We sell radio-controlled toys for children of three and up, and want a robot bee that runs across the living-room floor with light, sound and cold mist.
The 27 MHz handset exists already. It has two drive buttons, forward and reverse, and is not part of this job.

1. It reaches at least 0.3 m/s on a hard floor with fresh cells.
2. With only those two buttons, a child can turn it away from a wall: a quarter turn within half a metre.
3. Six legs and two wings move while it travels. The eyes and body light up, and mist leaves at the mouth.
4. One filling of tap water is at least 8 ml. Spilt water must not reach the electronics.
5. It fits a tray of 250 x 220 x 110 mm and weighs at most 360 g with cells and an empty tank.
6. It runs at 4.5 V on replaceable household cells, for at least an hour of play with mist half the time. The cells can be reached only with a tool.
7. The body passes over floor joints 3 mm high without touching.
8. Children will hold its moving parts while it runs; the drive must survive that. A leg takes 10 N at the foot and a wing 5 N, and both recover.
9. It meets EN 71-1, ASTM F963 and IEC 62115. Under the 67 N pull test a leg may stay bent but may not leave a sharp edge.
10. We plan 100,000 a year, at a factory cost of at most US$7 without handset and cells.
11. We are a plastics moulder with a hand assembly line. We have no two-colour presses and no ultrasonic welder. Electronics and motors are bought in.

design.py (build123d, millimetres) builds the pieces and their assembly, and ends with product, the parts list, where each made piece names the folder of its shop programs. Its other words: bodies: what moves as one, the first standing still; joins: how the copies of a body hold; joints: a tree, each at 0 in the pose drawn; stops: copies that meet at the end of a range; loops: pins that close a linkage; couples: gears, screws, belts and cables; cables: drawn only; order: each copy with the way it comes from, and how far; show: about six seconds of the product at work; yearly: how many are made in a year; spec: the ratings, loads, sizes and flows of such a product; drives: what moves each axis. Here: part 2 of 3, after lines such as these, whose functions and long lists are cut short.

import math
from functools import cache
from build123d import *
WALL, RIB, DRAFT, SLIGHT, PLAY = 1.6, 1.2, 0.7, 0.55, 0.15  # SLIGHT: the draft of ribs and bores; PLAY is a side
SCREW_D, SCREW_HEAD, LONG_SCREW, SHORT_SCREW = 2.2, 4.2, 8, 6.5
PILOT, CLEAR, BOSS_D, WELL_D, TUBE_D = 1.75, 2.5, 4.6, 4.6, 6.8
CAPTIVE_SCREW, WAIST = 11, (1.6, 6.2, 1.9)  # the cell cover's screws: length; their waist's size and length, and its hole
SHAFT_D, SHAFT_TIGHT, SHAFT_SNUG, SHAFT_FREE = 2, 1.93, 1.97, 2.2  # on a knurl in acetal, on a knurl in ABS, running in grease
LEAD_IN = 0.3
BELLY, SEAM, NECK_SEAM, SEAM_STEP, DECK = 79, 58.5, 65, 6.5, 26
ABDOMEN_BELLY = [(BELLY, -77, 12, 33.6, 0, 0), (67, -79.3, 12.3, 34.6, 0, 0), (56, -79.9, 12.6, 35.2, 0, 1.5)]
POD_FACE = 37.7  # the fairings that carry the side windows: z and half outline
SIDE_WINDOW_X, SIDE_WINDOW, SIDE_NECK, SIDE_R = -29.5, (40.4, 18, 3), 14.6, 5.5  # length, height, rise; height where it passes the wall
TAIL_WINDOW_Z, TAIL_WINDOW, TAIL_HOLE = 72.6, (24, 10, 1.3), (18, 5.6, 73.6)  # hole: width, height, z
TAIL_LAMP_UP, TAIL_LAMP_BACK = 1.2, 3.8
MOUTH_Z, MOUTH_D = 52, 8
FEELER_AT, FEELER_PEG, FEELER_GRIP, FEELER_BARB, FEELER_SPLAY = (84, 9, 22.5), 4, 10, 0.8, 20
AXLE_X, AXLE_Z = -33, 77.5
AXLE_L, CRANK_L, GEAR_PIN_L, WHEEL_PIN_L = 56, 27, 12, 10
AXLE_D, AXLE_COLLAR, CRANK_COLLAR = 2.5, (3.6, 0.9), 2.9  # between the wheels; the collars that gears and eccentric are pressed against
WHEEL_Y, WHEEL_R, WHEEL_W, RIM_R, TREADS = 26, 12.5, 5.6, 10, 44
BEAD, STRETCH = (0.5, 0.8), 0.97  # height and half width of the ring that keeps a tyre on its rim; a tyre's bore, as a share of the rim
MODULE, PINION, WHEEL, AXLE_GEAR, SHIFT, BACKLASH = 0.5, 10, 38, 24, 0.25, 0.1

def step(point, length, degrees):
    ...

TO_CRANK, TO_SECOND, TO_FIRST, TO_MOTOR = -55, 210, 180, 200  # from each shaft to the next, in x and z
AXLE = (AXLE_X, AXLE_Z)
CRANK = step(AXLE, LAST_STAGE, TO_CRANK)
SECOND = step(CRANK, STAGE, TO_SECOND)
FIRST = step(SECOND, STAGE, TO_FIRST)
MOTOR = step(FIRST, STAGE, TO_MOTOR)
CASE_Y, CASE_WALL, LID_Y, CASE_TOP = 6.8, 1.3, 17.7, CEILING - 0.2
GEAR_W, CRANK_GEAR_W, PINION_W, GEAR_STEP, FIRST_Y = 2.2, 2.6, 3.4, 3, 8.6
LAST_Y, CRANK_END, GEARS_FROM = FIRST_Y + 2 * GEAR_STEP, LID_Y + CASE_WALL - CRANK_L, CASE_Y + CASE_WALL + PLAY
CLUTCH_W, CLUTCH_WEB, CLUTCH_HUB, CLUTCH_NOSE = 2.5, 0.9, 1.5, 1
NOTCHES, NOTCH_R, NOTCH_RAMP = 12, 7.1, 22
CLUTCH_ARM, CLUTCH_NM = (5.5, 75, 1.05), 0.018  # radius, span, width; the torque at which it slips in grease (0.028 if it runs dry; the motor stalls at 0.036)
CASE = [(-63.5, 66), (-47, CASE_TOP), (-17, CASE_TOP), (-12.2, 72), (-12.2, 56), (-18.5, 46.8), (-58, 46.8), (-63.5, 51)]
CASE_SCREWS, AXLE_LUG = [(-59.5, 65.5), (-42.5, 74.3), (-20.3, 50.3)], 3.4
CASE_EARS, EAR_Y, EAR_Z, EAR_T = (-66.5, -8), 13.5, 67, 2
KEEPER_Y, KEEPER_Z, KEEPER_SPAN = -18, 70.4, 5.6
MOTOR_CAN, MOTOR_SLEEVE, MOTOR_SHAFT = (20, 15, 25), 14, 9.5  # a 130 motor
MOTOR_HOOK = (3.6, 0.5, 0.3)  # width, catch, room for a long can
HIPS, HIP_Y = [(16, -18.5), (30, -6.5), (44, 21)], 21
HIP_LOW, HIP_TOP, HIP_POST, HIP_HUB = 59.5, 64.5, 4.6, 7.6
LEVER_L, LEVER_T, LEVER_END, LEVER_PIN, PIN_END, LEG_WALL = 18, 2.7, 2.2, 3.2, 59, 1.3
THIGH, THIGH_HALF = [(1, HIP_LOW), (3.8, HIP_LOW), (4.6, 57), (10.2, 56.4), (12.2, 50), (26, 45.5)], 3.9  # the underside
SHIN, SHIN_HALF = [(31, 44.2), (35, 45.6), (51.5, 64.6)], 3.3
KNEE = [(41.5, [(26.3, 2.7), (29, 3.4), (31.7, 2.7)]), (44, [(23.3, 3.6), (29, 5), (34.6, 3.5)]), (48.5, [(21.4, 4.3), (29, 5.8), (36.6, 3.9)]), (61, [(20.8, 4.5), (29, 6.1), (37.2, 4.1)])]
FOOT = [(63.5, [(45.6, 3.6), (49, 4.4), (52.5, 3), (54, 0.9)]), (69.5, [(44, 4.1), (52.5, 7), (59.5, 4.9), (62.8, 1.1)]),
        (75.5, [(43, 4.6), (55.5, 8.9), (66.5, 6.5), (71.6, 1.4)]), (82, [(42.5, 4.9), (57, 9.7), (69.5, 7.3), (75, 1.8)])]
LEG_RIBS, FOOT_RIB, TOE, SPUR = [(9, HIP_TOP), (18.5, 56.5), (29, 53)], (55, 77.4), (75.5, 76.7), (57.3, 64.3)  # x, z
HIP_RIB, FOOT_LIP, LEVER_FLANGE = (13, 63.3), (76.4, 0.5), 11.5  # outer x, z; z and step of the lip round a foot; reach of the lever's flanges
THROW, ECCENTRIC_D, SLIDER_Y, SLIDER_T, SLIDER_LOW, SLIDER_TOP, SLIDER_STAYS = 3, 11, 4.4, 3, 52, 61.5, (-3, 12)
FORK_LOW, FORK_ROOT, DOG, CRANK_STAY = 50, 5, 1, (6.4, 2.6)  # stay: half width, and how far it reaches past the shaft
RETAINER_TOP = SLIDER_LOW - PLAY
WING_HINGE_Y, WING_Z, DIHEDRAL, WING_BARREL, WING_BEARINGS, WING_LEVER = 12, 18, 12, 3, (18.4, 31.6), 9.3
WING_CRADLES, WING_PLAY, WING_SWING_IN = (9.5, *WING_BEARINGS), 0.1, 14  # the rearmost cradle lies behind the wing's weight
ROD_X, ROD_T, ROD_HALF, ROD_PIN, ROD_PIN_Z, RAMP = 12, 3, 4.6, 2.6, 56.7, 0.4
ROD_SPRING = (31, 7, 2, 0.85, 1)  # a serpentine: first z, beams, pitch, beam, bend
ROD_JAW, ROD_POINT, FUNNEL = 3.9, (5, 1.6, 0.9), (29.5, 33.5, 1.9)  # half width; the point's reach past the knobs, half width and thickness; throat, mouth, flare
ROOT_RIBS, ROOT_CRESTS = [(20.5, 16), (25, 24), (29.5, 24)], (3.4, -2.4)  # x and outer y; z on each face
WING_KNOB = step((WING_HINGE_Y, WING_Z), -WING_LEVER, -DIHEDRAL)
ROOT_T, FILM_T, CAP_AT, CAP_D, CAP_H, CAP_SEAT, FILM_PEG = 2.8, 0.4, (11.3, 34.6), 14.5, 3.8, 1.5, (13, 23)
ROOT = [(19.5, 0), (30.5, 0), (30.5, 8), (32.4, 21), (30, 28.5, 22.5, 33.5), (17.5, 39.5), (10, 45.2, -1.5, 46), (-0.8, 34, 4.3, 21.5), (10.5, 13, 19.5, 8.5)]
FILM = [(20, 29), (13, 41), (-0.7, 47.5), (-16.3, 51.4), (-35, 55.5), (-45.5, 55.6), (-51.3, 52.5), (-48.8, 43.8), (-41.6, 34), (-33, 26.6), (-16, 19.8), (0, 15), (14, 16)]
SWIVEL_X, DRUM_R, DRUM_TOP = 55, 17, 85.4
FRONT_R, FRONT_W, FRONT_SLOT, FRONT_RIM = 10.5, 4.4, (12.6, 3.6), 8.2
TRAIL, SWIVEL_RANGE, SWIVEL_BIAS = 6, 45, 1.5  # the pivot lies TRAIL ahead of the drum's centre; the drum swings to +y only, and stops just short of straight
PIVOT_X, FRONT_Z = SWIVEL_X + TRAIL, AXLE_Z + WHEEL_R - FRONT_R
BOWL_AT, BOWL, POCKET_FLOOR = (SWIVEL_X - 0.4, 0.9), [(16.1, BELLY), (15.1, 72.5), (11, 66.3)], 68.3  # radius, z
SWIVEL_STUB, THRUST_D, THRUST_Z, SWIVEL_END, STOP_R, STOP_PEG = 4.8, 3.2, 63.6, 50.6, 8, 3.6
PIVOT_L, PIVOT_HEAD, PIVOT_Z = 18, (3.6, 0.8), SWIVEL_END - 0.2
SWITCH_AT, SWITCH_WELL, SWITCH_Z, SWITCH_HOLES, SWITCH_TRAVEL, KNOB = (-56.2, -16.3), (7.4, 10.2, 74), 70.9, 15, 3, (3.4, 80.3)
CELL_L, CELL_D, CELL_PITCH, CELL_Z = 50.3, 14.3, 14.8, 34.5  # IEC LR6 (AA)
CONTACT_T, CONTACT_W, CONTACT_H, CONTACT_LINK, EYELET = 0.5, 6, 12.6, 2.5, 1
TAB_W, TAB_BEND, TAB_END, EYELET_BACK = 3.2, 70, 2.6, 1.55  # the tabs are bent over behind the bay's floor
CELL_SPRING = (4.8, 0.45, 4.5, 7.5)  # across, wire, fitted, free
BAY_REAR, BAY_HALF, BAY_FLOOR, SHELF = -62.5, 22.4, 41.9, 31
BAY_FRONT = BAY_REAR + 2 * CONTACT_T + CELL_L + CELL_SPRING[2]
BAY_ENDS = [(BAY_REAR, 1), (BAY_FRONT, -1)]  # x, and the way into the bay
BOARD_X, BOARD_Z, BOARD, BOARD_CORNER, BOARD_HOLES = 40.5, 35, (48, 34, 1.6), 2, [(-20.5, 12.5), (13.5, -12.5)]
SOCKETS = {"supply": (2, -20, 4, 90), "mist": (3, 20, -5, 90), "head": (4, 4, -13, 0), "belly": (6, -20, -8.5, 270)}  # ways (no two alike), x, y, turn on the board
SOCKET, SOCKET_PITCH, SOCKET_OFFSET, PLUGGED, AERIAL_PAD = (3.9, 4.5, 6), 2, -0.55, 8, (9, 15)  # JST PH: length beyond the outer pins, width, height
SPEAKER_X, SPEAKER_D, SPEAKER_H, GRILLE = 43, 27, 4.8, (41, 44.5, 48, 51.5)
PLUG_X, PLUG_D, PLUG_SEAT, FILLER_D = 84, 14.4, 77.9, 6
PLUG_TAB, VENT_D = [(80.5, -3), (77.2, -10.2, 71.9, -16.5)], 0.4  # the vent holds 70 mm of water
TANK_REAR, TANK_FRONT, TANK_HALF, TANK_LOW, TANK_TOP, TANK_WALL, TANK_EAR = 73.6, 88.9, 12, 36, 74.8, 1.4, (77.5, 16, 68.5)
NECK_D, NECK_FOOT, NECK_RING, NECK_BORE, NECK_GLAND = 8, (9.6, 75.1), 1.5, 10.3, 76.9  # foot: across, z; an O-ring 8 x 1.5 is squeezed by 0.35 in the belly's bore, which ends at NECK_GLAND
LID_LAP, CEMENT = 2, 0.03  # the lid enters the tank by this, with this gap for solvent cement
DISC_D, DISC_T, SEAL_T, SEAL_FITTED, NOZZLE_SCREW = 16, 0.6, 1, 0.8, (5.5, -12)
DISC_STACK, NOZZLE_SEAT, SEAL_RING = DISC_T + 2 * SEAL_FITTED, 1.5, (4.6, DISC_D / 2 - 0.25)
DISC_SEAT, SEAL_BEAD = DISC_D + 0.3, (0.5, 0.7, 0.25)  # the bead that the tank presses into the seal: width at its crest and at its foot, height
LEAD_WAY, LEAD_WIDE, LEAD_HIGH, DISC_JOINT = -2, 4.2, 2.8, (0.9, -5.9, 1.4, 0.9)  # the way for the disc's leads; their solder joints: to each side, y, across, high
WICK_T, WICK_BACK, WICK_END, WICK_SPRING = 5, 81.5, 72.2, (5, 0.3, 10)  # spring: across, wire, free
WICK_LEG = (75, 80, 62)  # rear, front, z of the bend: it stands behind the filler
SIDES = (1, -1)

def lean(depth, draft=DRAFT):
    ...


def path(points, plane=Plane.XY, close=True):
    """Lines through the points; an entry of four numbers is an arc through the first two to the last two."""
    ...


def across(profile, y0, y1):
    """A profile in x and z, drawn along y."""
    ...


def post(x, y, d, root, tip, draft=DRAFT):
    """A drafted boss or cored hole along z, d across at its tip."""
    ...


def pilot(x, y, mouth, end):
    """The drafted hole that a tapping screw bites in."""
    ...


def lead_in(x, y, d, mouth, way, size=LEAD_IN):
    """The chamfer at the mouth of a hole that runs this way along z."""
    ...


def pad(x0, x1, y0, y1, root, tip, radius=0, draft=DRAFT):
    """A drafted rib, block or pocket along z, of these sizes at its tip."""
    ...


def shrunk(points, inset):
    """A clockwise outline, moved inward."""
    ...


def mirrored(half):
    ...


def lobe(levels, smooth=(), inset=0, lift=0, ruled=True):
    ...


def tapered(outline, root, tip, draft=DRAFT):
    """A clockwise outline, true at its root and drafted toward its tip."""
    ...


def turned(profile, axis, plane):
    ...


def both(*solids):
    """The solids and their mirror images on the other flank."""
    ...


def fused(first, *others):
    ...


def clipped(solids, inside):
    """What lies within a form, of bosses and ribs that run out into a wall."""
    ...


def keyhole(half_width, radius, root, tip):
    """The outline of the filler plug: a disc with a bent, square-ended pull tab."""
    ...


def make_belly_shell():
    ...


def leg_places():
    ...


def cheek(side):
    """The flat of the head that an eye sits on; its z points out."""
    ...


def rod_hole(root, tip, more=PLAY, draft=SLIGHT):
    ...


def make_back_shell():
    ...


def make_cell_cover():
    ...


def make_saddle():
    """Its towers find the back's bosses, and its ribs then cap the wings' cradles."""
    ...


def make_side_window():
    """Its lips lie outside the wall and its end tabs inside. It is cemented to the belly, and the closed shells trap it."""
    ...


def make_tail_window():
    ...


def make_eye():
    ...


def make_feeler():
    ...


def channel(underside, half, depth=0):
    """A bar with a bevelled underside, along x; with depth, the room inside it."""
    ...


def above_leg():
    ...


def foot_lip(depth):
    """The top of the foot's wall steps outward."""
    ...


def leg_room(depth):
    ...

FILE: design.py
@cache
def make_leg():
    """One moulding from lever to toe, open toward the floor and ribbed. It bears 10 N on the foot; beyond that the polypropylene bends and does not snap."""
    (rib, keel), (toe, under), top = FOOT_RIB, TOE, FOOT[-1][0]
    ribs = [pad(x - 0.45, x + 0.45, -12, 12, z - 20, z + 1) for x, z in (*LEG_RIBS, (rib, top - 1))] + [pad(rib, toe, -0.45, 0.45, FOOT[0][0], keel)]
    ribs.append(pad(HIP_HUB / 2, HIP_RIB[0], -0.5, 0.5, THIGH[4][1] - 1, HIP_RIB[1]))
    flange = [(-LEVER_FLANGE, 1.6), (-LEVER_FLANGE, 2.8), (-4.5, 3.6), (-1.6, 3.3), (-1.6, 2.3)]
    with BuildPart() as leg:
        add([channel(THIGH, THIGH_HALF), lobe(KNEE, (1,)), channel(SHIN, SHIN_HALF), lobe(FOOT, (1, 2), ruled=False), foot_lip(0)])
        add(clipped([across([(toe - 6, under - 1.7), (toe - 0.3, under), (toe, top - 1), (toe - 6, top - 1)], -3, 3)], pad(toe - 7, toe - 0.05, -1.5, 1.5, top, under - 3, 1.2)))
        add([post(SPUR[0], 0, 2.4, SPUR[1] + 4.6, SPUR[1], 5), post(0, 0, HIP_HUB, HIP_TOP + 1, HIP_LOW)])
        with BuildSketch(Plane.XY.offset(HIP_TOP - LEVER_T)):
            Polygon(*mirrored([(0, HIP_HUB / 2 - 0.1), (-4.5, HIP_HUB / 2 - 0.1), (-LEVER_L, LEVER_END)]), align=None)
            with Locations((-LEVER_L, 0)):
                Circle(LEVER_END)
        extrude(amount=LEVER_T)
        add([post(-LEVER_L, 0, LEVER_PIN, HIP_TOP - 1, PIN_END, SLIGHT), *both(tapered(flange, HIP_TOP - 1, HIP_LOW + 0.2))])
        add(above_leg(), mode=Mode.SUBTRACT)
        add([*leg_room(LEG_WALL).cut(*ribs).solids(), post(0, 0, HIP_POST + 0.35, HIP_TOP + 1, HIP_LOW - 1)], mode=Mode.SUBTRACT)
    return leg.part


def lever_pin(x, splay):
    """Where a leg's lever pin stands on the +y flank."""
    return step((x, HIP_Y), -LEVER_L, 90 - splay)


@cache
def make_slider():
    """Its fork rides on an eccentric, its notches rock three legs and its slanted slot lifts the wing rod; x and y are the product's x and z."""
    pins, fork, tip = [lever_pin(*hip)[0] for hip in HIPS], ECCENTRIC_D / 2 + 0.1, CRANK[1] + THROW + 2.5
    floor, rear, front = CRANK[1] - THROW - ECCENTRIC_D / 2 - 0.4, CRANK[0] - fork, CRANK[0] + fork
    with BuildPart() as slider:
        with BuildSketch() as outline:
            Polygon((rear - FORK_ROOT, floor), (rear - FORK_ROOT, FORK_LOW), (front + 3, FORK_LOW), (front + 7, SLIDER_LOW), (pins[-1] + 4.5, SLIDER_LOW), (pins[-1] + 4.5, SLIDER_TOP),
                    (front + FORK_ROOT, SLIDER_TOP), (front + 2.6, tip), (front + 0.6, tip), (front, tip - 0.8), (front, floor), (rear, floor), (rear, tip - 0.8), (rear - 0.6, tip), (rear - 2.6, tip), align=None)
            fillet([v for v in outline.vertices() if v.Y < floor + 0.1], 1)
            with Locations(*((x, SLIDER_TOP) for x in pins)):
                RectangleRounded(LEVER_PIN + 0.3, 2 * (SLIDER_TOP - PIN_END + 0.4), 0.3, mode=Mode.SUBTRACT)
            with Locations((ROD_X, ROD_PIN_Z)):
                SlotCenterToCenter(2 * (THROW + 0.3) * math.hypot(1, RAMP), ROD_PIN + 2 * WING_PLAY, rotation=math.degrees(math.atan(RAMP)), mode=Mode.SUBTRACT)
        extrude(amount=SLIDER_T / 2, both=True)
    return slider.part


@cache
def make_leg_retainer():
    low, hips = RETAINER_TOP - WALL, [(x, s * HIP_Y) for x, _ in HIPS for s in SIDES]
    rear, front, wide, rail = HIPS[0][0] - 4, HIPS[-1][0] + 4, HIP_Y + 3.8, SLIDER_Y + SLIDER_T / 2 + PLAY + 0.06
    inner = SLIDER_Y - SLIDER_T / 2 - PLAY - 0.06
    with BuildPart() as retainer:
        with BuildSketch(Plane.XY.offset(low)) as plate:
            Polygon(*mirrored([(-6, 8.5), (6, 8.5), (rear, 18), (rear, wide), (front, wide), (front, 8.5)])[::-1], align=None)
            fillet([v for v in plate.vertices() if abs(v.Y) > HIP_Y], 3.5)
        extrude(amount=WALL, taper=2)
        add([post(x, y, TUBE_D, RETAINER_TOP - 0.2, HIP_LOW - PLAY) for x, y in hips] + [rod_hole(low + 0.2, low - 5, PLAY + RIB)])
        add(both(pad(-5.5, front - 3, rail, rail + 1, RETAINER_TOP - 0.2, SLIDER_LOW + 4.5), *(pad(a, b, inner - 1, inner, RETAINER_TOP - 0.2, SLIDER_LOW + 4.5) for a, b in ((-5.5, ROD_X - 3), (ROD_X + 3, front - 3)))))
        add([post(x, y, WELL_D, low - 1, HIP_LOW - PLAY - WALL) for x, y in hips] + [rod_hole(RETAINER_TOP + 0.2, low - 5.5)], mode=Mode.SUBTRACT)
        add([post(x, y, CLEAR, low, HIP_LOW + 1, 0) for x, y in hips], mode=Mode.SUBTRACT)
    return retainer.part


# ---------------------------------------------------------------- wings
@cache
def make_wing_rod():
    """Its serpentine (1 N a mm) gives way when a wing is pushed to its stop; x and y are the product's y and z."""
    start, beams, pitch, beam, bend = ROD_SPRING
    neck, shoulder, end = SLIDER_Y - SLIDER_T / 2 - PLAY, RETAINER_TOP - THROW * RAMP - 0.2, WING_KNOB[1] - ROD_POINT[0]
    jaw, (_, half, thin) = WING_KNOB[1] - WING_BARREL / 2 - 1, ROD_POINT
    with BuildPart() as rod:
        with BuildSketch():
            right = [(half, end), (ROD_JAW, jaw), (ROD_JAW, WING_KNOB[1]), (ROD_HALF, WING_KNOB[1]), (ROD_HALF, shoulder), (neck, shoulder), (neck, ROD_PIN_Z + 2.3)]
            Polygon(*right, *((-x, y) for x, y in reversed(right)), align=None)
            with Locations(*((s * ROD_HALF, WING_KNOB[1]) for s in SIDES)):
                RectangleRounded(2 * (ROD_HALF - 0.9), WING_BARREL + 2 * WING_PLAY, 0.4, mode=Mode.SUBTRACT)
            with Locations(*((bend * (-1) ** k * 2, start + k * pitch) for k in range(beams + 1))):
                SlotOverall(2 * (ROD_HALF + bend), pitch - beam, mode=Mode.SUBTRACT)
        extrude(amount=ROD_T / 2, both=True)
        with BuildSketch(Plane.YZ):  # the point that finds the funnel
            for s in SIDES:
                Polygon(*[(end, s * thin / 2), (jaw, s * ROD_T / 2), (end, s * ROD_T / 2)][::s], align=None)
        extrude(amount=ROD_HALF, both=True, mode=Mode.SUBTRACT)
        with BuildSketch(Plane.YZ):
            with Locations((ROD_PIN_Z, 0)):
                Circle(ROD_PIN / 2)
        extrude(amount=SLIDER_Y + SLIDER_T / 2)
        chamfer(rod.faces().sort_by(Axis.X)[-1].edges(), 0.3)
    return rod.part


@cache
def make_wing_root_right():
    """Hinge barrel, lever and the blade that carries the film; the hinge is its x axis."""
    with BuildPart() as root:
        with BuildSketch():
            add(Face(path(ROOT)))
        extrude(amount=ROOT_T / 2, both=True)
        with BuildSketch(Plane.YZ.offset(ROD_X)):
            Polygon(*mirrored([(0, 1.2), (-WING_LEVER, 0.7)]), align=None)
        extrude(amount=ROD_T / 2 - 0.2, both=True)
        for y, rear, front in ((0, WING_CRADLES[0] - 1, WING_BEARINGS[1] + 2), (-WING_LEVER, ROD_X - ROD_T / 2, ROD_X + ROD_T / 2)):
            with BuildSketch(Plane.YZ.offset(rear)):
                with Locations((y, 0)):
                    Circle(WING_BARREL / 2)
            extrude(amount=front - rear)
        for (x, end), crest in ((rib, crest) for rib in ROOT_RIBS for crest in ROOT_CRESTS):  # ribs that carry the blade over its stops
            skin = math.copysign(ROOT_T / 2 - 0.1, crest)
            side = Face(path([(0.7, 0), (0.7, skin), (4, crest), (9, crest), (end, skin), (end, 0)], Plane.YZ.offset(x - 2)))
            add(Solid.extrude(side, (4, 0, 0)).intersect(pad(x - 0.8, x + 0.8, 0, end + 1, 0, 1.1 * crest, draft=1)).solid())
        add([post(*CAP_AT, BOSS_D, 0, -4.7), post(*FILM_PEG, 2.9, 0, ROOT_T / 2 + 1.6)])
        add(pilot(*CAP_AT, ROOT_T / 2, -3.7), mode=Mode.SUBTRACT)
    return root.part


@cache
def make_wing_root_left():
    with BuildPart() as root:
        add(make_wing_root_right())
        mirror(about=Plane.XZ, mode=Mode.REPLACE)
    return root.part


@cache
def make_wing():
    with BuildPart() as wing:
        with BuildSketch():
            with BuildLine():
                Spline(*FILM, periodic=True)
            make_face()
            with Locations(CAP_AT, FILM_PEG):
                Circle(1.5, mode=Mode.SUBTRACT)
        extrude(amount=FILM_T / 2, both=True)
    return wing.part


@cache
def make_wing_cap():
    r = CAP_D / 2
    with BuildPart() as cap:
        with BuildSketch(Plane.XZ):
            add(Face(path([(CLEAR / 2, 0), (3.4, 0), (3.5, CAP_H - 1.4), (r - 1.3, 0.5), (r - 1.2, 0), (r, 0), (r - 1.5, 2.5, 3.2, CAP_H), (WELL_D / 2, CAP_H), (WELL_D / 2 - 0.05, CAP_SEAT), (CLEAR / 2, CAP_SEAT)])))
        revolve(axis=Axis.Z)
    return cap.part


# ---------------------------------------------------------------- wheels and swivel
def bead(r):
    """From the foot of the ring on a rim to its crest."""
    high, half = BEAD
    return [(r, half), (r + high, half - 0.4)]


def tyre_bore(rim, half):
    """Stretched over the rim, with a groove for its ring."""
    side = [(0, half), (rim * STRETCH, half), *bead(rim * STRETCH)]
    return turned(mirrored(side), Axis.Z, Plane.XZ)


@cache
def make_wheel_hub():
    """Its bore is blind, and stops on the axle's end."""
    half, r = WHEEL_W / 2, SHAFT_SNUG / 2
    with BuildPart() as hub:
        with BuildSketch(Plane.XZ):
            side, floor = [(2.5, half), (2.6, 0.7), (RIM_R - 1.4, 0.7), (RIM_R - 1.3, half), (RIM_R - 0.3, half), (RIM_R, half - 0.3), *bead(RIM_R)], AXLE_L / 2 - WHEEL_Y
            Polygon((0, half), *mirrored(side), (r + LEAD_IN, -half), (r, LEAD_IN - half), (r, floor), (0, floor), align=None)
        revolve(axis=Axis.Z)
    return hub.part


@cache
def make_tyre():
    with BuildPart() as tyre:
        with BuildSketch():
            Circle(WHEEL_R)
            with PolarLocations(WHEEL_R, TREADS):
                Circle(0.45, mode=Mode.SUBTRACT)
        extrude(amount=WHEEL_W / 2, both=True)
        add(tyre_bore(RIM_R, WHEEL_W), mode=Mode.SUBTRACT)
    return tyre.part


def swivel_pocket(depth=0):
    half, wide, top = FRONT_SLOT[0] + depth, FRONT_SLOT[1] + depth, DRUM_TOP + 1 if depth < RIB else DRUM_TOP - 1
    r = FRONT_Z - POCKET_FLOOR + depth
    side = [(-half - 0.5, top), (-r, FRONT_Z), (0, FRONT_Z - r, r, FRONT_Z), (half + 0.5, top)]
    rear, front = (pad(a, b, -wide, wide, top + 1, POCKET_FLOOR - 2, radius + depth, SLIGHT) for a, b, radius in ((0.3 - half, half / 2, 1.2), (-half / 2, half - 0.3, FRONT_SLOT[1] - 0.3)))
    return across(side, -9, 9).intersect(fused(rear, front)).solid()


def pin_way():
    """The front wheel's pin is pressed in from +y, to the floor of its hole."""
    plane, wall = Plane((0, -WHEEL_PIN_L / 2, FRONT_Z), x_dir=(1, 0, 0), z_dir=(0, 1, 0)), WHEEL_PIN_L / 2 + FRONT_SLOT[1] + RIB + 0.15
    return plane * turned([(0, 0), (SHAFT_TIGHT / 2, 0), (SHAFT_TIGHT / 2, wall - LEAD_IN), (SHAFT_TIGHT / 2 + LEAD_IN, wall), (SHAFT_TIGHT / 2 + LEAD_IN, 60), (0, 60)], Axis.Z, Plane.XZ)


@cache
def make_swivel():
    """Going forward it trails against its stop, all but straight. In reverse that bias throws it to the other stop, so the toy always backs round the same way."""
    r, thrust = SWIVEL_STUB / 2, THRUST_D / 2
    with BuildPart() as swivel:
        add(post(0, 0, 2 * DRUM_R, BELLY + 0.4, DRUM_TOP))
        fillet(swivel.edges().sort_by(Axis.Z)[-1], 0.8)
        add(post(0, 0, 2 * DRUM_R - 2.6, BELLY, DRUM_TOP - 1.4), mode=Mode.SUBTRACT)
        add([swivel_pocket(RIB), pad(-1.9, 1.9, -WHEEL_PIN_L / 2 - 0.9, -FRONT_SLOT[1] - 0.5, DRUM_TOP - 1, FRONT_Z - 2)])
        add([Pos(TRAIL) * turned([(0, THRUST_Z), (thrust, THRUST_Z), (r - 0.1, THRUST_Z + 0.7), (r, POCKET_FLOOR + 3.5), (0, POCKET_FLOOR + 3.5)], Axis.Z, Plane.XZ),
             post(TRAIL - STOP_R, 0, STOP_PEG, POCKET_FLOOR + 1, BOWL[-1][1] - 1.4)])
        add([swivel_pocket(), pin_way(), post(TRAIL, 0, SHAFT_TIGHT, THRUST_Z - 1, PIVOT_Z + PIVOT_L, 0), lead_in(TRAIL, 0, SHAFT_TIGHT, THRUST_Z, 1, 0.2)], mode=Mode.SUBTRACT)
    return swivel.part


@cache
def make_front_wheel():
    half, hub = FRONT_W / 2, FRONT_SLOT[1] - 0.15
    with BuildPart() as wheel:
        with BuildSketch(Plane.XZ):
            side = [(SHAFT_FREE / 2, hub), (2.3, hub), (2.5, 0.7), (FRONT_RIM - 1.4, 0.7), (FRONT_RIM - 1.3, half), (FRONT_RIM - 0.3, half), (FRONT_RIM, half - 0.3), *bead(FRONT_RIM)]
            Polygon(*mirrored(side), align=None)
        revolve(axis=Axis.Z)
    return wheel.part


@cache
def make_front_tyre():
    """Its grip turns the toy against the rigid rear axle."""
    half, shoulder = FRONT_W / 2, FRONT_R - 1.1
    with BuildPart() as tyre:
        with BuildSketch(Plane.XZ):
            add(Face(path([(0, -half), (shoulder, -half), (FRONT_R, 0, shoulder, half), (0, half)])))
        revolve(axis=Axis.Z)
        add(tyre_bore(FRONT_RIM, FRONT_W), mode=Mode.SUBTRACT)
    return tyre.part


@cache
def make_axle_keeper():
    with BuildPart() as keeper:
        with BuildSketch():
            SlotCenterToCenter(2 * KEEPER_SPAN, 5.6)
        extrude(amount=-WALL)
        add(pad(-2.1, 2.1, -1.2, 1.2, -0.2, CASE_TOP - KEEPER_Z))
        with BuildSketch(Plane.XZ):
            with Locations((0, AXLE_Z - KEEPER_Z)):
                Circle((AXLE_D + SHAFT_FREE - SHAFT_D) / 2)
        extrude(amount=3, both=True, mode=Mode.SUBTRACT)
        with Locations(*((s * KEEPER_SPAN, 0) for s in SIDES)):
            Hole(CLEAR / 2)
    return keeper.part


# ---------------------------------------------------------------- gearbox (in case and lid, x and y are the product's x and z); teeth, clutch, bearings and the swivel's pivot run in silicone grease
def teeth(count, shift):
    """An involute outline of 20 degrees, with a tooth on +x."""
    pitch, angle = MODULE * count / 2, math.radians(20)
    base, root, tip = pitch * math.cos(angle), pitch - MODULE * (1.2 - shift), pitch + MODULE * (0.9 + shift)
    involute = lambda a: math.tan(a) - a
    half = lambda r: math.degrees((MODULE * (math.pi / 2 + 2 * shift * math.tan(angle)) - BACKLASH / 2) / (2 * pitch) + involute(angle) - involute(math.acos(min(base / r, 1))))
    foot, points = max(base, root), []
    for k in range(count):
        at = lambda r, side: step((0, 0), r, 360 * k / count + side * half(r))
        flank = [at(foot, -1), (*at((foot + tip) / 2, -1), *at(tip, -1)), at(tip, 1), (*at((foot + tip) / 2, 1), *at(foot, 1))]
        points += [at(root, -1), *flank, at(root, 1)] if root < base - 0.02 else flank
    return Face(path(points))


def bore(d, z0, z1):
    """A shaft's hole with a lead-in at each end."""
    return turned([(0, z0), (d / 2 + 0.2, z0), (d / 2, z0 + 0.3), (d / 2, z1 - 0.3), (d / 2 + 0.2, z1), (0, z1)], Axis.Z, Plane.XZ)


@cache
def make_motor_pinion():
    """Its long hub is blind, and stops on the shaft's end."""
    floor = CASE_Y + MOTOR_SHAFT - FIRST_Y
    with BuildPart() as gear:
        extrude(teeth(PINION, SHIFT), GEAR_STEP - 0.2)
        add(post(0, 0, 3.75, GEAR_STEP - 0.2, floor + 0.8))
        add([post(0, 0, SHAFT_TIGHT, -1, floor, 0), lead_in(0, 0, SHAFT_TIGHT, 0, 1)], mode=Mode.SUBTRACT)
    return gear.part


def dished(z, outer, inner=2.6):
    """The recess that thins a wheel's web."""
    return turned([(inner, z + 0.1), (outer, z + 0.1), (outer - 0.1, z - 0.9), (inner + 0.1, z - 0.9)], Axis.Z, Plane.XZ)


@cache
def make_cluster_gear():
    with BuildPart() as gear:
        extrude(teeth(WHEEL, -SHIFT), GEAR_W)
        add(dished(GEAR_W, 7.4, 3.5), mode=Mode.SUBTRACT)
        extrude(Pos(Z=GEAR_W) * teeth(PINION, SHIFT), PINION_W)
        add(post(0, 0, SHAFT_FREE - 0.05, -1, GEAR_W + PINION_W + 1, 0), mode=Mode.SUBTRACT)
    return gear.part


@cache
def make_clutch_wheel():
    """The second wheel drives its pinion through the notches in its rim. Their ramps are the same both ways, and too flat for the arms to wedge; it is of nylon, so that no like pair rubs."""
    crest = NOTCH_R * math.cos(math.radians(NOTCH_RAMP)) / math.cos(math.radians(NOTCH_RAMP - 180 / NOTCHES))
    with BuildPart() as gear:
        extrude(teeth(WHEEL, -SHIFT), CLUTCH_W)
        with BuildSketch(Plane.XY.offset(CLUTCH_WEB)):
            Polygon(*(step((0, 0), (crest, NOTCH_R)[k % 2], 180 * k / NOTCHES) for k in range(2 * NOTCHES)), align=None)
        extrude(amount=CLUTCH_W, mode=Mode.SUBTRACT)
        add(post(0, 0, 3.8, 0, -CLUTCH_HUB))
        add(post(0, 0, SHAFT_FREE - 0.05, -CLUTCH_HUB - 1, CLUTCH_W, 0), mode=Mode.SUBTRACT)
    return gear.part


@cache
def make_clutch_pinion():
    """Four sprung arms, two for each way round, click out of the notches when a child holds a wheel or a leg."""
    ring, span, width = CLUTCH_ARM
    nose, top = NOTCH_R - CLUTCH_NOSE / math.cos(math.radians(NOTCH_RAMP)) + 0.02, GEAR_W + PINION_W
    with BuildPart() as gear:
        with BuildSketch(Plane.XY.offset(CLUTCH_WEB)):
            Circle(3.3)
            Rectangle(2 * ring, 2 * width)
            for angle in (0, 180):
                SlotArc(path([step((0, 0), ring, angle - span), (*step((0, 0), ring, angle), *step((0, 0), ring, angle + span))], close=False), width)
                with Locations(*(step((0, 0), nose, angle + s * span) for s in SIDES)):
                    Circle(CLUTCH_NOSE)
        extrude(amount=CLUTCH_W - CLUTCH_WEB)
        extrude(Pos(Z=CLUTCH_W) * teeth(PINION, SHIFT), top - CLUTCH_W)
        add(post(0, 0, SHAFT_FREE - 0.05, 0, top + 1, 0), mode=Mode.SUBTRACT)
    return gear.part


@cache
def make_crank_gear():
    """Its face carries the gate and stands clear of the lid: the hub and the eccentric take the thrust, on either side of the case's floor."""
    hub = LAST_Y - GEARS_FROM
    with BuildPart() as gear:
        extrude(teeth(WHEEL, -SHIFT), CRANK_GEAR_W)
        add(post(0, 0, 3.85, 0, -hub))
        add([dished(CRANK_GEAR_W, 7.4), bore(SHAFT_TIGHT, -hub, CRANK_GEAR_W)], mode=Mode.SUBTRACT)
    return gear.part


@cache
def make_axle_gear():
    hub = LAST_Y - 0.3 - GEARS_FROM - AXLE_COLLAR[1]
    with BuildPart() as gear:
        extrude(teeth(AXLE_GEAR, SHIFT), GEAR_STEP + 0.2)
        add(post(0, 0, 5.2, 0, -hub))
        add(bore(AXLE_D + SHAFT_TIGHT - SHAFT_D, -hub, GEAR_STEP + 0.2), mode=Mode.SUBTRACT)
    return gear.part


@cache
def make_eccentric():
    """Two of them meet hub to hub at y = 0, where their dogs clock them half a turn apart."""
    face = SLIDER_Y + SLIDER_T / 2
    with BuildPart() as eccentric:
        with BuildSketch(Plane.XY.offset(face - SLIDER_T)):
            with Locations((THROW, 0)):
                Circle(ECCENTRIC_D / 2)
        extrude(amount=SLIDER_T)
        add(post(0, 0, 4.8, face - 1, -DOG))
        add([pad(-4, 0.05, -4, 4, -DOG - 1, DOG, draft=0), bore(SHAFT_TIGHT, -DOG, face), post(THROW + 1.8, 0, 4, face - 4, face - 1.2)], mode=Mode.SUBTRACT)
    return eccentric.part


def shaft_profile(length, steps=(), start=0):
    """Radius and z from one end to the other. steps: diameter and y between the pointed ends, for a shaft that starts at this y."""
    r, point = SHAFT_D / 2, 0.25
    return [(0, 0), (r - point, 0), (r, point), *((d / 2, y - start) for d, y in steps), (r, length - point), (r - point, length), (0, length)]


def collar(shank, d, y0, y1):
    return [(shank, y0), (d, y0), (d, y1), (shank, y1)]


AXLE_END = WHEEL_Y - WHEEL_W / 2 - 0.1  # where it steps down into a wheel, so that the gear passes the wheel's knurl
AXLE_PROFILE = shaft_profile(AXLE_L, [(SHAFT_D, -AXLE_END), (AXLE_D, 0.5 - AXLE_END), *collar(AXLE_D, AXLE_COLLAR[0], GEARS_FROM, GEARS_FROM + AXLE_COLLAR[1]),
                                      (AXLE_D, AXLE_END - 0.5), (SHAFT_D, AXLE_END)], -AXLE_L / 2)
CRANK_PROFILE = shaft_profile(CRANK_L, collar(SHAFT_D, CRANK_COLLAR, SLIDER_Y + SLIDER_T / 2, GEARS_FROM), CRANK_END)
PIVOT_PROFILE = [(0, -PIVOT_HEAD[1]), (PIVOT_HEAD[0] / 2, -PIVOT_HEAD[1]), (PIVOT_HEAD[0] / 2, 0), (SHAFT_D / 2, 0), *shaft_profile(PIVOT_L)[-3:]]


@cache
def make_axle():  # knurled under the wheels and the gear
    return revolved(*AXLE_PROFILE)


@cache
def make_crankshaft():  # knurled under the eccentrics and the gear, which stop on the collar that it runs on
    return revolved(*CRANK_PROFILE)


@cache
def make_gear_pin():  # knurled where it sits in the case
    return revolved(*shaft_profile(GEAR_PIN_L))


@cache
def make_wheel_pin():  # knurled at the end that goes in last
    return revolved(*shaft_profile(WHEEL_PIN_L))


@cache
def make_swivel_pin():  # knurled where it sits in the swivel; its head keeps the swivel on
    return revolved(*PIVOT_PROFILE)


def can_section(more, z):
    """A 130 motor's section: a round can with two flats."""
    r, flat = MOTOR_CAN[0] / 2 + more, MOTOR_CAN[1] / 2 + more
    x = math.sqrt(r * r - flat * flat)
    return path([(-x, flat), (x, flat), (r, 0, x, -flat), (-x, -flat), (-r, 0, -x, flat)], Plane.XY.offset(z), close=False)


def can(more, z0, z1):
    return Solid.extrude(Face(can_section(more, z0)), (0, 0, z1 - z0))


def ear(x, wall, seat, root, at):
    """A forked ear that grows from a wall and is drawn along z. Its screw stands at x and z = at, and its face at y = seat."""
    way, r, slim = math.copysign(1, at - root), CLEAR / 2, lean(3.4, SLIGHT)
    fork = across([(x - r - 0.1, at + 4 * way), (x - r, at), (x, at - way * r, x + r, at), (x + r + 0.1, at + 4 * way)], seat - EAR_T - 1, seat + 1)
    return pad(wall, x + math.copysign(3.4, x - wall), seat - EAR_T + slim, seat - slim, root, at + 3.4 * way, draft=SLIGHT).cut(fork).solid()


def motor_hooks():
    """Two arms go on from the sleeve, and snap over the end of the can."""
    (width, catch, room), r, long = MOTOR_HOOK, MOTOR_CAN[0] / 2, MOTOR_CAN[2]
    root, barb, tip, back = MOTOR_SLEEVE - 0.5, long + room, long + room + 2.4, r + CASE_WALL
    side = [(r + 0.2, root), (back, root), (back - lean(tip - root), tip), (r + 0.4, tip), (r - catch, barb + 0.6), (r - catch, barb), (r + 0.2, barb)]
    return [Pos(*MOTOR) * across([(s * x, z) for x, z in side], -width, width).intersect(pad(-2 * r, 2 * r, -width / 2, width / 2, root, tip, draft=SLIGHT)).solid() for s in SIDES]


def hook_windows():
    """The way of the steel that forms the barbs."""
    (width, _, room), r = MOTOR_HOOK, MOTOR_CAN[0] / 2
    return [Pos(*MOTOR) * pad(s * (r - 2.4), s * (r + 0.2), -width / 2 - 0.1, width / 2 + 0.1, -3, MOTOR_CAN[2] + room, draft=SLIGHT) for s in SIDES]


@cache
def make_gearbox_case():
    """The gears lie on its -z side. The motor slips into the sleeve on +z, keyed by its flats, and two hooks keep it there."""
    deep, floor, free = CASE_Y - LID_Y, -CASE_WALL, SHAFT_FREE - 0.05 - SHAFT_D
    first, second = CASE_Y - FIRST_Y + PLAY, CASE_Y - FIRST_Y - GEAR_STEP + CLUTCH_HUB + PLAY
    with BuildPart() as case:
        add([tapered(CASE, 0, deep, SLIGHT), Pos(*MOTOR) * can(CASE_WALL + 0.25, floor, 0), post(AXLE_X, AXLE_Z, 2 * AXLE_LUG, 0, floor, 0)])
        add(tapered(shrunk(CASE, CASE_WALL), deep, floor, SLIGHT), mode=Mode.SUBTRACT)
        add(pad(AXLE_X - 7.2, AXLE_X + 7.2, CASE_TOP - 3, CASE_TOP + 3, deep - 1, floor), mode=Mode.SUBTRACT)  # the axle gear stands out into the hump
        add([Pos(*MOTOR) * Solid.make_loft([can_section(CASE_WALL + 0.25, 0), can_section(CASE_WALL + 0.1, MOTOR_SLEEVE)], ruled=True), *(post(*p, 3.4, 0, 0.7) for p in (FIRST, SECOND))])
        add(Pos(*MOTOR) * Solid.make_loft([can_section(0.1, 0), can_section(0.25, MOTOR_SLEEVE)], ruled=True), mode=Mode.SUBTRACT)
        add([*(post(x, y, BOSS_D, floor, deep) for x, y in CASE_SCREWS), post(*FIRST, 4.4, floor, first), post(*SECOND, 3.75, floor, second), post(*CRANK, 5.4, 0, CASE_Y - SLIDER_Y - SLIDER_T / 2 - PLAY)])
        for x, wall in zip(CASE_EARS, (CASE[0][0] + 1, CASE[3][0] - 0.6)):
            add(ear(x, wall, EAR_Z, 0, CASE_Y - EAR_Y))
        add(motor_hooks())
        add([post(*MOTOR, 6.2, 1, floor - 1, 0), *hook_windows(), *(post(*p, d + free, 2, floor - 1, 0) for p, d in ((CRANK, CRANK_COLLAR), (AXLE, AXLE_D))),
             *(pilot(x, y, deep, floor) for x, y in CASE_SCREWS)], mode=Mode.SUBTRACT)
        add([hole for p, top in ((FIRST, first), (SECOND, second)) for hole in (post(*p, SHAFT_TIGHT, -0.1, second - 1, 0), lead_in(*p, SHAFT_TIGHT, top, 1, 0.2))], mode=Mode.SUBTRACT)  # blind, for the pins
    return case.part


@cache
def make_gearbox_lid():
    """The gears lie on its +z side."""
    with BuildPart() as lid:
        with BuildSketch():
            Polygon(*CASE[::-1], align=None)
            with Locations((AXLE_X, AXLE_Z)):
                Circle(AXLE_LUG)
        extrude(amount=-CASE_WALL)
        tops = [LID_Y - FIRST_Y - k * GEAR_STEP - GEAR_W - PINION_W - PLAY for k in (0, 1)]
        add([post(*p, 4.4, 0, top) for p, top in zip((FIRST, SECOND), tops)])
        add([pad(x - 3, x + 3, CASE[5][1] + CASE_WALL + 0.05, CASE[5][1] + CASE_WALL + 1, 0, 0.4, draft=0) for x in (-55, -27.5)])  # locate it in the case
        seats = [(FIRST, SHAFT_D + 0.05, tops[0]), (SECOND, SHAFT_D + 0.05, tops[1]), (CRANK, SHAFT_FREE - 0.05, 0), (AXLE, AXLE_D + SHAFT_FREE - 0.05 - SHAFT_D, 0)]
        add([*(hole for p, d, top in seats for hole in (post(*p, d, -2, 4, 0), lead_in(*p, d, top, -1))), *(post(x, y, CLEAR, -2, 1, 0) for x, y in CASE_SCREWS)], mode=Mode.SUBTRACT)
    return lid.part


# ---------------------------------------------------------------- mist unit (origin on the tank's front, z toward the mouth, y toward the belly); but for the plug
TANK_DEEP, TANK_Y0, TANK_Y1 = TANK_REAR - TANK_FRONT, TANK_LOW - MOUTH_Z, TANK_TOP - MOUTH_Z
NOZZLE_SCREWS = [(s * NOZZLE_SCREW[0], s * NOZZLE_SCREW[1]) for s in SIDES]


def tank_box(inset, root, tip, draft=DRAFT):
    return pad(inset - TANK_HALF, TANK_HALF - inset, TANK_Y0 + inset, TANK_Y1 - inset, root, tip, 2.4 - inset * 0.8, draft)


FILLER = Plane((0, -MOUTH_Z, PLUG_X - TANK_FRONT), x_dir=(1, 0, 0), z_dir=(0, 1, 0))  # its z is the product's


def filler_hole():
    return FILLER * post(0, 0, FILLER_D, TANK_TOP - TANK_WALL - 0.3, TANK_TOP + 40, 0)


def seal_bead(land):
    """Only this ring squeezes the disc's seal, with a force that the tank's wall and the cap can bear."""
    r, (crest, foot, high) = sum(SEAL_RING) / 2, SEAL_BEAD
    return turned([(r - foot / 2, land), (r + foot / 2, land), (r + crest / 2, land + high), (r - crest / 2, land + high)], Axis.Z, Plane.XZ)


@cache
def make_tank():
    """Its neck passes through the belly in an O-ring, so that what is spilt stays outside. It has no other opening than the neck and the disc's."""
    (x, y, z), (foot, ledge), r, top = TANK_EAR, NECK_FOOT, NECK_D / 2, PLUG_SEAT - 0.1
    seat, at, nose, (boss_x, boss_y) = z - MOUTH_Z, x - TANK_FRONT, WICK_T / 2 + PLAY, NOZZLE_SCREW
    with BuildPart() as tank:
        add(tank_box(0, TANK_DEEP, 0))
        add([ear(s * y, s * (TANK_HALF - 0.5), seat, TANK_DEEP, at) for s in SIDES])
        add(FILLER * turned([(0, TANK_TOP - 0.5), (foot / 2, TANK_TOP - 0.5), (foot / 2, ledge), (r, ledge), (r, top - LEAD_IN), (r - LEAD_IN, top), (0, top)], Axis.Z, Plane.XZ))
        add(tank_box(TANK_WALL, TANK_DEEP - 1, -TANK_WALL), mode=Mode.SUBTRACT)
        add([*(post(*p, BOSS_D, -1, -7) for p in NOZZLE_SCREWS), pad(boss_x - 2, boss_x + 2, TANK_Y0 + 0.7, boss_y - 1, -1, -7)])  # the lower boss is tied to the wall
        add([pad(s * nose, s * (nose + 0.9), 3.5, 8.4, -1, -7) for s in SIDES])  # guides of the wick
        add([pad(-nose, nose, -nose, nose, 1, -2, draft=0), filler_hole(), *(pilot(*p, 0, -5.9) for p in NOZZLE_SCREWS)], mode=Mode.SUBTRACT)
        add(post(0, 0, DISC_SEAT, 1, SEAL_FITTED - SEAL_T, 5), mode=Mode.SUBTRACT)  # the seal's land
        add(seal_bead(SEAL_FITTED - SEAL_T))
    return tank.part


@cache
def make_tank_lid():
    """z = 0 is the tank's rim. Its tapered lip laps the wall all round, and solvent cement makes lap and land one watertight seam."""
    lap = TANK_WALL - lean(TANK_DEEP + TANK_WALL + LID_LAP) + CEMENT
    with BuildPart() as lid:
        add(tank_box(-lean(TANK_DEEP), 0, -TANK_WALL, 0))
        add(tank_box(lap, -0.2, LID_LAP) - tank_box(lap + 1, LID_LAP + 1, -1, 0))
        add(post(0, 0, WICK_SPRING[0] - 1.2, -0.2, 3, 3))
    return lid.part


def lead_way(more=0):
    return pad(LEAD_WAY - LEAD_WIDE / 2 - more, LEAD_WAY + LEAD_WIDE / 2 + more, -DISC_D / 2 - 3, DISC_JOINT[1] + 1.3 + more, -1, LEAD_HIGH + more, draft=0)


@cache
def make_nozzle_cap():
    """It seats on the tank, and holds the disc free to ring between a pad and a seal, which the tank's bead squeezes by a fifth. A hood spares the disc's leads and their joints."""
    top, hood = DISC_STACK + RIB, LEAD_HIGH + RIB
    with BuildPart() as cap:
        with BuildSketch():
            SlotCenterToCenter(2 * math.hypot(*NOZZLE_SCREW), TUBE_D, rotation=math.degrees(math.atan2(*NOZZLE_SCREW[::-1])))
            Circle(DISC_D / 2 + 1.4)
        extrude(amount=top, taper=1)
        add(lead_way(RIB).intersect(post(0, 0, DISC_D + 2.8 - 2 * lean(hood, 1), 0, hood, 1)).solid())
        add([post(0, 0, DISC_SEAT, -1, DISC_STACK, 0), post(0, 0, 7, top + 1, DISC_STACK - 0.5, 30), lead_way()], mode=Mode.SUBTRACT)  # seat, nozzle, way for the leads
        add([hole for p in NOZZLE_SCREWS for hole in (post(*p, CLEAR, -1, top, 0), post(*p, WELL_D, top + 1, NOZZLE_SEAT))], mode=Mode.SUBTRACT)
    return cap.part

@cache
def make_disc_seal():
    with BuildPart() as seal:
        with BuildSketch():
            Circle(SEAL_RING[1])
            Circle(SEAL_RING[0], mode=Mode.SUBTRACT)
        extrude(amount=SEAL_T)
    return seal.part


@cache
def make_disc_pad():
    """The ring on the disc's dry side is open where the leads are soldered on."""
    with BuildPart() as ring:
        add(make_disc_seal())
        with Locations((LEAD_WAY, -DISC_D / 2)):
            Box(LEAD_WIDE, DISC_D, 3 * SEAL_T, mode=Mode.SUBTRACT)
    return ring.part


WICK = [(WICK_BACK, MOUTH_Z - 2.5), (TANK_FRONT + SEAL_FITTED, MOUTH_Z - 2.5), (TANK_FRONT + SEAL_FITTED, MOUTH_Z + 2.5), (TANK_FRONT - 2, MOUTH_Z + 2.5),
        (TANK_FRONT - 2, MOUTH_Z + 6), (WICK_LEG[1], WICK_LEG[2] + 2), (WICK_LEG[1], WICK_END), (WICK_LEG[0], WICK_END), (WICK_LEG[0], WICK_LEG[2]), (WICK_BACK, MOUTH_Z + 4)]


@cache
def make_wick():
    """Its leg stands in the water and its nose lies on the disc; x and y are the product's x and z."""
    with BuildPart() as wick:
        with BuildSketch() as outline:
            Polygon(*WICK, align=None)
            fillet(outline.vertices(), 0.6)
        extrude(amount=WICK_T / 2, both=True)
    return wick.part


@cache
def make_filler_plug():
    """A pinhole in its cap is the tank's only vent, and opens to the outside."""
    r, wall, top = FILLER_D / 2, TANK_TOP - TANK_WALL, BELLY + 0.4
    with BuildPart() as plug:
        add(keyhole(2.3, PLUG_D / 2, PLUG_SEAT, top))
        add(Pos(PLUG_X) * turned([(0, PLUG_SEAT), (r + 0.25, PLUG_SEAT), (r + 0.25, wall - 0.1), (r + 0.5, wall - 0.4), (r - 0.4, wall - 1.6), (r - 1.3, wall - 1.6), (r - 1.4, PLUG_SEAT - 0.2), (0, PLUG_SEAT - 0.2)], Axis.Z, Plane.XZ))
        add(post(PLUG_X, 0, VENT_D, PLUG_SEAT - 0.3, top, 30), mode=Mode.SUBTRACT)
    return plug.part


def coil(across_d, wire, length):
    with BuildPart() as spring:
        with BuildSketch():
            Circle(across_d / 2)
            Circle(across_d / 2 - wire, mode=Mode.SUBTRACT)
        extrude(amount=length)
    return spring.part


@cache
def make_wick_spring():
    return coil(*WICK_SPRING[:2], WICK_BACK - TANK_REAR)


# ---------------------------------------------------------------- electrics
@cache
def make_cell_spring():
    return coil(*CELL_SPRING[:3])


TAB_FLAT = WALL + 1.5 * CONTACT_T * math.radians(TAB_BEND) + TAB_END
TAB_TIP = Location((0, WALL, 2 * CONTACT_T), (TAB_BEND, 0, 0)) * Pos(Z=-2 * CONTACT_T)  # where a tab runs straight again
BRIDGE_TABS = [s * CELL_PITCH / 2 for s in SIDES]


def contact_outline(tabs, long=TAB_FLAT):
    """A finger for each cell stands on y = 0, with a tab through the bay's floor; a link joins their tips. x, y, corner radius."""
    half, w, link = max(tabs) + CONTACT_W / 2, CONTACT_W / 2, CONTACT_LINK - CONTACT_H
    points = [(half, -CONTACT_H, 1.5), (-half, -CONTACT_H, 1.5)]
    for x in sorted(tabs):
        points += [(x - w, link, 0.4)] * (x > min(tabs)) + [(x - w, 0, 0.3), (x - TAB_W / 2, 0, 0), (x - TAB_W / 2, long, 0), (x + TAB_W / 2, long, 0), (x + TAB_W / 2, 0, 0), (x + w, 0, 0.3)]
        points += [(x + w, link, 0.4)] * (x < max(tabs))
    return points[::-1]


def contact(tabs, eyelet, bent=True):
    points = contact_outline(tabs, WALL if bent else TAB_FLAT)
    tip = TAB_TIP if bent else Pos(Y=TAB_FLAT - TAB_END)
    with BuildPart() as plate:
        with BuildSketch() as outline:
            Polygon(*(p[:2] for p in points), align=None)
            for x, y, radius in points:
                if radius:
                    fillet(outline.vertices().sort_by_distance((x, y, 0))[0], radius)
        extrude(amount=CONTACT_T)
        if bent:
            revolve(plate.faces().group_by(Axis.Y)[-1], Axis((0, WALL, 2 * CONTACT_T), (1, 0, 0)), TAB_BEND)
            add([tip * pad(x - TAB_W / 2, x + TAB_W / 2, 0, TAB_END, 0, CONTACT_T, draft=0) for x in tabs])
        if eyelet:
            add(tip * post(0, TAB_END - EYELET_BACK, EYELET, -0.1, CONTACT_T + 0.1, 0), mode=Mode.SUBTRACT)
    return plate.part


@cache
def make_cell_bridge():
    return contact(BRIDGE_TABS, False)


@cache
def make_cell_terminal():
    return contact([0], True)


@cache
def make_board():
    with BuildPart() as board:
        with BuildSketch():
            RectangleRounded(*BOARD[:2], BOARD_CORNER)
            with Locations(*BOARD_HOLES):
                Circle(1.25, mode=Mode.SUBTRACT)
        extrude(amount=BOARD[2])
    return board.part


# ---------------------------------------------------------------- bought parts
def revolved(*profile):
    with BuildPart() as part:
        with BuildSketch(Plane.XZ):
            Polygon(*profile, align=None)
        revolve(axis=Axis.Z)
    return part.part


@cache
def screw(length):
    """Pan-head tapping screw with a cross recess."""
    r, head = SCREW_D / 2, SCREW_HEAD / 2
    with BuildPart() as part:
        add(revolved((0, -length), (0.2, -length), (r, 0.8 * SCREW_D - length), (r, 0), (head, 0), (head, 1.05), (1.4, 1.83), (0, 1.83)))
        with Locations((0, 0, 1.83)):
            for angle in (0, 90):
                Box(2.2, 0.5, 1.8, rotation=(0, 0, angle), mode=Mode.SUBTRACT)
    return part.part


def make_screw():
    return screw(LONG_SCREW)


def make_short_screw():
    return screw(SHORT_SCREW)


def make_captive_screw():
    with BuildPart() as part:
        add(screw(CAPTIVE_SCREW))
        add(post(0, 0, SCREW_HEAD, 0, -WAIST[1], 0) - post(0, 0, WAIST[0], 1, -CAPTIVE_SCREW, 0), mode=Mode.SUBTRACT)
    return part.part


MOTOR_TAGS = [(-3.5, 5.9), (3.5, 5.9)]


@cache
def make_motor():
    long = MOTOR_CAN[2]
    with BuildPart() as motor:
        add([can(0, -long, 0), post(0, 0, 6, 0, 1.6, 0), post(0, 0, 10, -long, -long - 2, 0)])
        add([pad(x - 0.8, x + 0.8, -y - 0.15, -y + 0.15, -long, -long - 2.5, draft=0) for x, y in MOTOR_TAGS])
        add(post(0, 0, SHAFT_D + 0.06, 2, -long, 0), mode=Mode.SUBTRACT)
    return motor.part


@cache
def make_motor_shaft():
    return revolved((0, -MOTOR_CAN[2] + 0.05), (1, -MOTOR_CAN[2] + 0.05), (1, MOTOR_SHAFT - 0.2), (0.8, MOTOR_SHAFT), (0, MOTOR_SHAFT))


@cache
def make_cell():
    r = CELL_D / 2
    return revolved((0, 0), (r - 0.4, 0), (r, 0.5), (r, 48.6), (r - 0.4, 49.1), (2.55, 49.1), (2.55, CELL_L), (0, CELL_L))


@cache
def make_lamp():
    with BuildPart() as lamp:
        with BuildSketch(Plane.XZ):
            add(Face(path([(0, 0), (1.9, 0), (1.9, 1), (1.5, 1), (1.5, 3.66), (1.06, 4.72, 0, 5.16)])))
        revolve(axis=Axis.Z)
        add([pad(s * 1, s * 1.5, -0.25, 0.25, 0, -4, draft=0) for s in SIDES])
    return lamp.part


@cache
def make_switch():
    """Slide switch with a mounting plate; it slides along y."""
    half = KNOB[0] / 2
    with BuildPart() as switch:
        with BuildSketch():
            RectangleRounded(5.8, SWITCH_HOLES + 4.6, 1)
            with Locations(*((0, s * SWITCH_HOLES / 2) for s in SIDES)):
                Circle(CLEAR / 2, mode=Mode.SUBTRACT)
        extrude(amount=-0.5)
        add([pad(-2.9, 2.9, -5.2, 5.2, 0, -5, draft=0), *(pad(-0.7, 0.7, y - 0.2, y + 0.2, -5, -7.2, draft=0) for y in (-3, 0, 3))])
        add(pad(-half - 0.05, half + 0.05, -half - SWITCH_TRAVEL / 2, half + SWITCH_TRAVEL / 2, 1, -3, draft=0), mode=Mode.SUBTRACT)
    return switch.part


@cache
def make_switch_knob():
    with BuildPart() as knob:
        with BuildSketch(Plane.XY.offset(-2.95)):
            Rectangle(KNOB[0], KNOB[0])
        extrude(amount=KNOB[1] - SWITCH_Z + 2.95)
        chamfer(knob.faces().sort_by(Axis.Z)[-1].edges(), 0.3)
    return knob.part


def socket_size(name):
    return (SOCKET[0] + SOCKET_PITCH * (SOCKETS[name][0] - 1), *SOCKET[1:])


def plug_body(name, grip=0):
    """The part of a plug that enters its socket, with the rib that keys it."""
    (long, wide, high), side = socket_size(name), SOCKET_OFFSET + SOCKET[1] / 2
    return fused(pad(0.5 - long / 2 - grip, long / 2 - 0.5 + grip, side - wide + 0.5 - grip, side - 0.5 + grip, 1.2, high, draft=0), pad(2.45 - long / 2, long / 2 - 2.45, 0, side, 2.5, high, draft=0))


def make_socket(name="supply"):
    with BuildPart() as socket:
        with Locations((0, SOCKET_OFFSET)):
            Box(*socket_size(name), align=(Align.CENTER, Align.CENTER, Align.MIN))
        add(plug_body(name), mode=Mode.SUBTRACT)
    return socket.part


def make_plug(name="supply"):
    with BuildPart() as plug:
        add(plug_body(name, 0.01))
        with Locations((0, SOCKET_OFFSET, PLUGGED)):
            Box(*socket_size(name)[:2], PLUGGED - SOCKET[2], align=(Align.CENTER, Align.CENTER, Align.MAX))
    return plug.part


def make_neck_ring():
    with BuildPart() as ring:
        Torus((NECK_D + NECK_RING) / 2, NECK_RING / 2)
    return ring.part


@cache
def make_speaker():
    r = SPEAKER_D / 2
    return revolved((r - 1.5, 0), (r, 0), (r, 2.2), (7, 2.8), (7, SPEAKER_H), (0, SPEAKER_H), (0, 0.6), (5, 1.4))


@cache
def make_mist_disc():
    apart, y, d, high = DISC_JOINT
    with BuildPart() as disc:
        add(revolved((0, 0), (DISC_D / 2, 0), (DISC_D / 2, DISC_T), (4, DISC_T), (4, 0.15), (0, 0.15)))
        add([post(LEAD_WAY + s * apart, y, d, DISC_T - 0.1, DISC_T + high, 0) for s in SIDES])
    return disc.part


# ---------------------------------------------------------------- where the pieces stand
def on_y(point, y, turn=0, way=1):
    """At this x and z, with the piece's z along +y (or -y)."""
    return Location((point[0], y, point[1]), (-90 * way, 0, turn))


def on_x(x, y, z, way=1):
    """With the piece's y along z and its z along +x (or -x)."""
    return Plane((x, y, z), x_dir=(0, way, 0), z_dir=(way, 0, 0)).location


def from_back(x, y, z):
    """For a screw that is driven from the back's side."""
    return Location((x, y, z), (180, 0, 0))


def meshed(turn, count, direction, other):
    """The turn of a gear that lies in that direction and meshes with one of this turn."""
    return 180 - direction + 180 / other - (direction + turn) * count / other


SECOND_TURN = meshed(0, WHEEL, TO_SECOND, PINION)
FIRST_TURN = meshed(SECOND_TURN, WHEEL, TO_FIRST, PINION)
MOTOR_TURN = meshed(FIRST_TURN, WHEEL, TO_MOTOR, PINION)
AXLE_TURN = meshed(0, WHEEL, TO_CRANK + 180, AXLE_GEAR)
SWIVEL = Location((PIVOT_X, 0, 0), -SWIVEL_BIAS) * Pos(-TRAIL)
FRONT_AXLE = SWIVEL * on_y((0, FRONT_Z), 0)
MIST = on_x(TANK_FRONT, 0, MOUTH_Z)
SIDE_WINDOWS = [Location((SIDE_WINDOW_X, s * (POD_FACE + 0.05), SEAM), (-90 * s, 0, 0)) for s in SIDES]
TAIL_LEAN = (ABDOMEN_BELLY[0][1] - ABDOMEN_BELLY[1][1]) / (BELLY - ABDOMEN_BELLY[1][0])
TAIL = Plane((ABDOMEN_BELLY[0][1] - TAIL_LEAN * (BELLY - TAIL_WINDOW_Z), 0, TAIL_WINDOW_Z), x_dir=(0, -1, 0), z_dir=(-1, 0, TAIL_LEAN)).location
LAMPS = [*(p * Pos(Z=-5.4) for p in SIDE_WINDOWS), TAIL * Pos(0, TAIL_LAMP_UP, -TAIL_LAMP_BACK - 1), *(cheek(s).location * Location((0, 0, -WALL - 1), 90) for s in SIDES)]
WINGS = {s: Location((0, s * WING_HINGE_Y, WING_Z), (-s * DIHEDRAL, 0, 0)) for s in SIDES}
CAPS = [WINGS[s] * Pos(CAP_AT[0], s * CAP_AT[1], ROOT_T / 2 + FILM_T) for s in SIDES]
PLUGS = {name: Location((BOARD_X + x, y, BOARD_Z + BOARD[2]), turn) for name, (_, x, y, turn) in SOCKETS.items()}
TERMINALS = [on_x(x, way * CELL_PITCH, BAY_FLOOR, way) for x, way in BAY_ENDS]  # minus, plus
PLUS_END = {1: BAY_FRONT - CONTACT_T, -1: BAY_REAR + CONTACT_T}


def cell_place(y, way, back):
    """On a cell's axis, this far behind its plus end, looking toward it."""
    return Location((PLUS_END[way] - way * back, y, CELL_Z), (0, 90 * way, 0))


if __name__ == "__main__":
    assembly = Compound(children=[
        Location() * make_belly_shell(),  # Belly shell-1
        Location() * make_back_shell(),  # Back shell-1
        Location() * make_cell_cover(),  # Cell cover-1
        Location() * make_saddle(),  # Saddle-1
        *[place * make_side_window() for place in SIDE_WINDOWS],  # Side window
        TAIL * make_tail_window(),  # Tail window-1
        *[cheek(s).location * make_eye() for s in SIDES],  # Eye
        *[Location((FEELER_AT[0], s * FEELER_AT[1], FEELER_AT[2]), s * FEELER_SPLAY) * make_feeler() for s in SIDES],  # Feeler
        *[place * make_leg() for place in leg_places()],  # Leg
        *[on_y((0, 0), s * SLIDER_Y, way=-1) * make_slider() for s in SIDES],  # Slider
        Location() * make_leg_retainer(),  # Leg retainer-1
        on_x(ROD_X, 0, 0) * make_wing_rod(),  # Wing rod-1
        WINGS[1] * make_wing_root_right(),  # Wing root right-1
        WINGS[-1] * make_wing_root_left(),  # Wing root left-1
        *[WINGS[s] * Location((0, 0, (ROOT_T + FILM_T) / 2), (90 - 90 * s, 0, 0)) * make_wing() for s in SIDES],  # Wing
        *[place * make_wing_cap() for place in CAPS],  # Wing cap
        *[on_y(AXLE, s * WHEEL_Y, way=s) * make_wheel_hub() for s in SIDES],  # Wheel hub
        *[on_y(AXLE, s * WHEEL_Y) * make_tyre() for s in SIDES],  # Tyre
        on_y(AXLE, -AXLE_L / 2) * make_axle(),  # Axle-1
        Pos(AXLE_X, KEEPER_Y, KEEPER_Z) * make_axle_keeper(),  # Axle keeper-1
        SWIVEL * make_swivel(),  # Swivel-1
        FRONT_AXLE * make_front_wheel(),  # Front wheel-1
        FRONT_AXLE * make_front_tyre(),  # Front tyre-1
        FRONT_AXLE * Pos(Z=-WHEEL_PIN_L / 2) * make_wheel_pin(),  # Wheel pin-1
        Pos(PIVOT_X, 0, PIVOT_Z) * make_swivel_pin(),  # Swivel pin-1
        on_y((0, 0), CASE_Y, way=-1) * make_gearbox_case(),  # Gearbox case-1
        on_y((0, 0), LID_Y, way=-1) * make_gearbox_lid(),  # Gearbox lid-1
        on_y(MOTOR, CASE_Y) * make_motor(),  # Motor-1
        on_y(MOTOR, CASE_Y) * make_motor_shaft(),  # Motor shaft-1
        on_y(MOTOR, FIRST_Y, MOTOR_TURN) * make_motor_pinion(),  # Motor pinion-1
        on_y(FIRST, FIRST_Y, FIRST_TURN) * make_cluster_gear(),  # Cluster gear-1
        on_y(SECOND, FIRST_Y + GEAR_STEP, SECOND_TURN) * make_clutch_wheel(),  # Clutch wheel-1
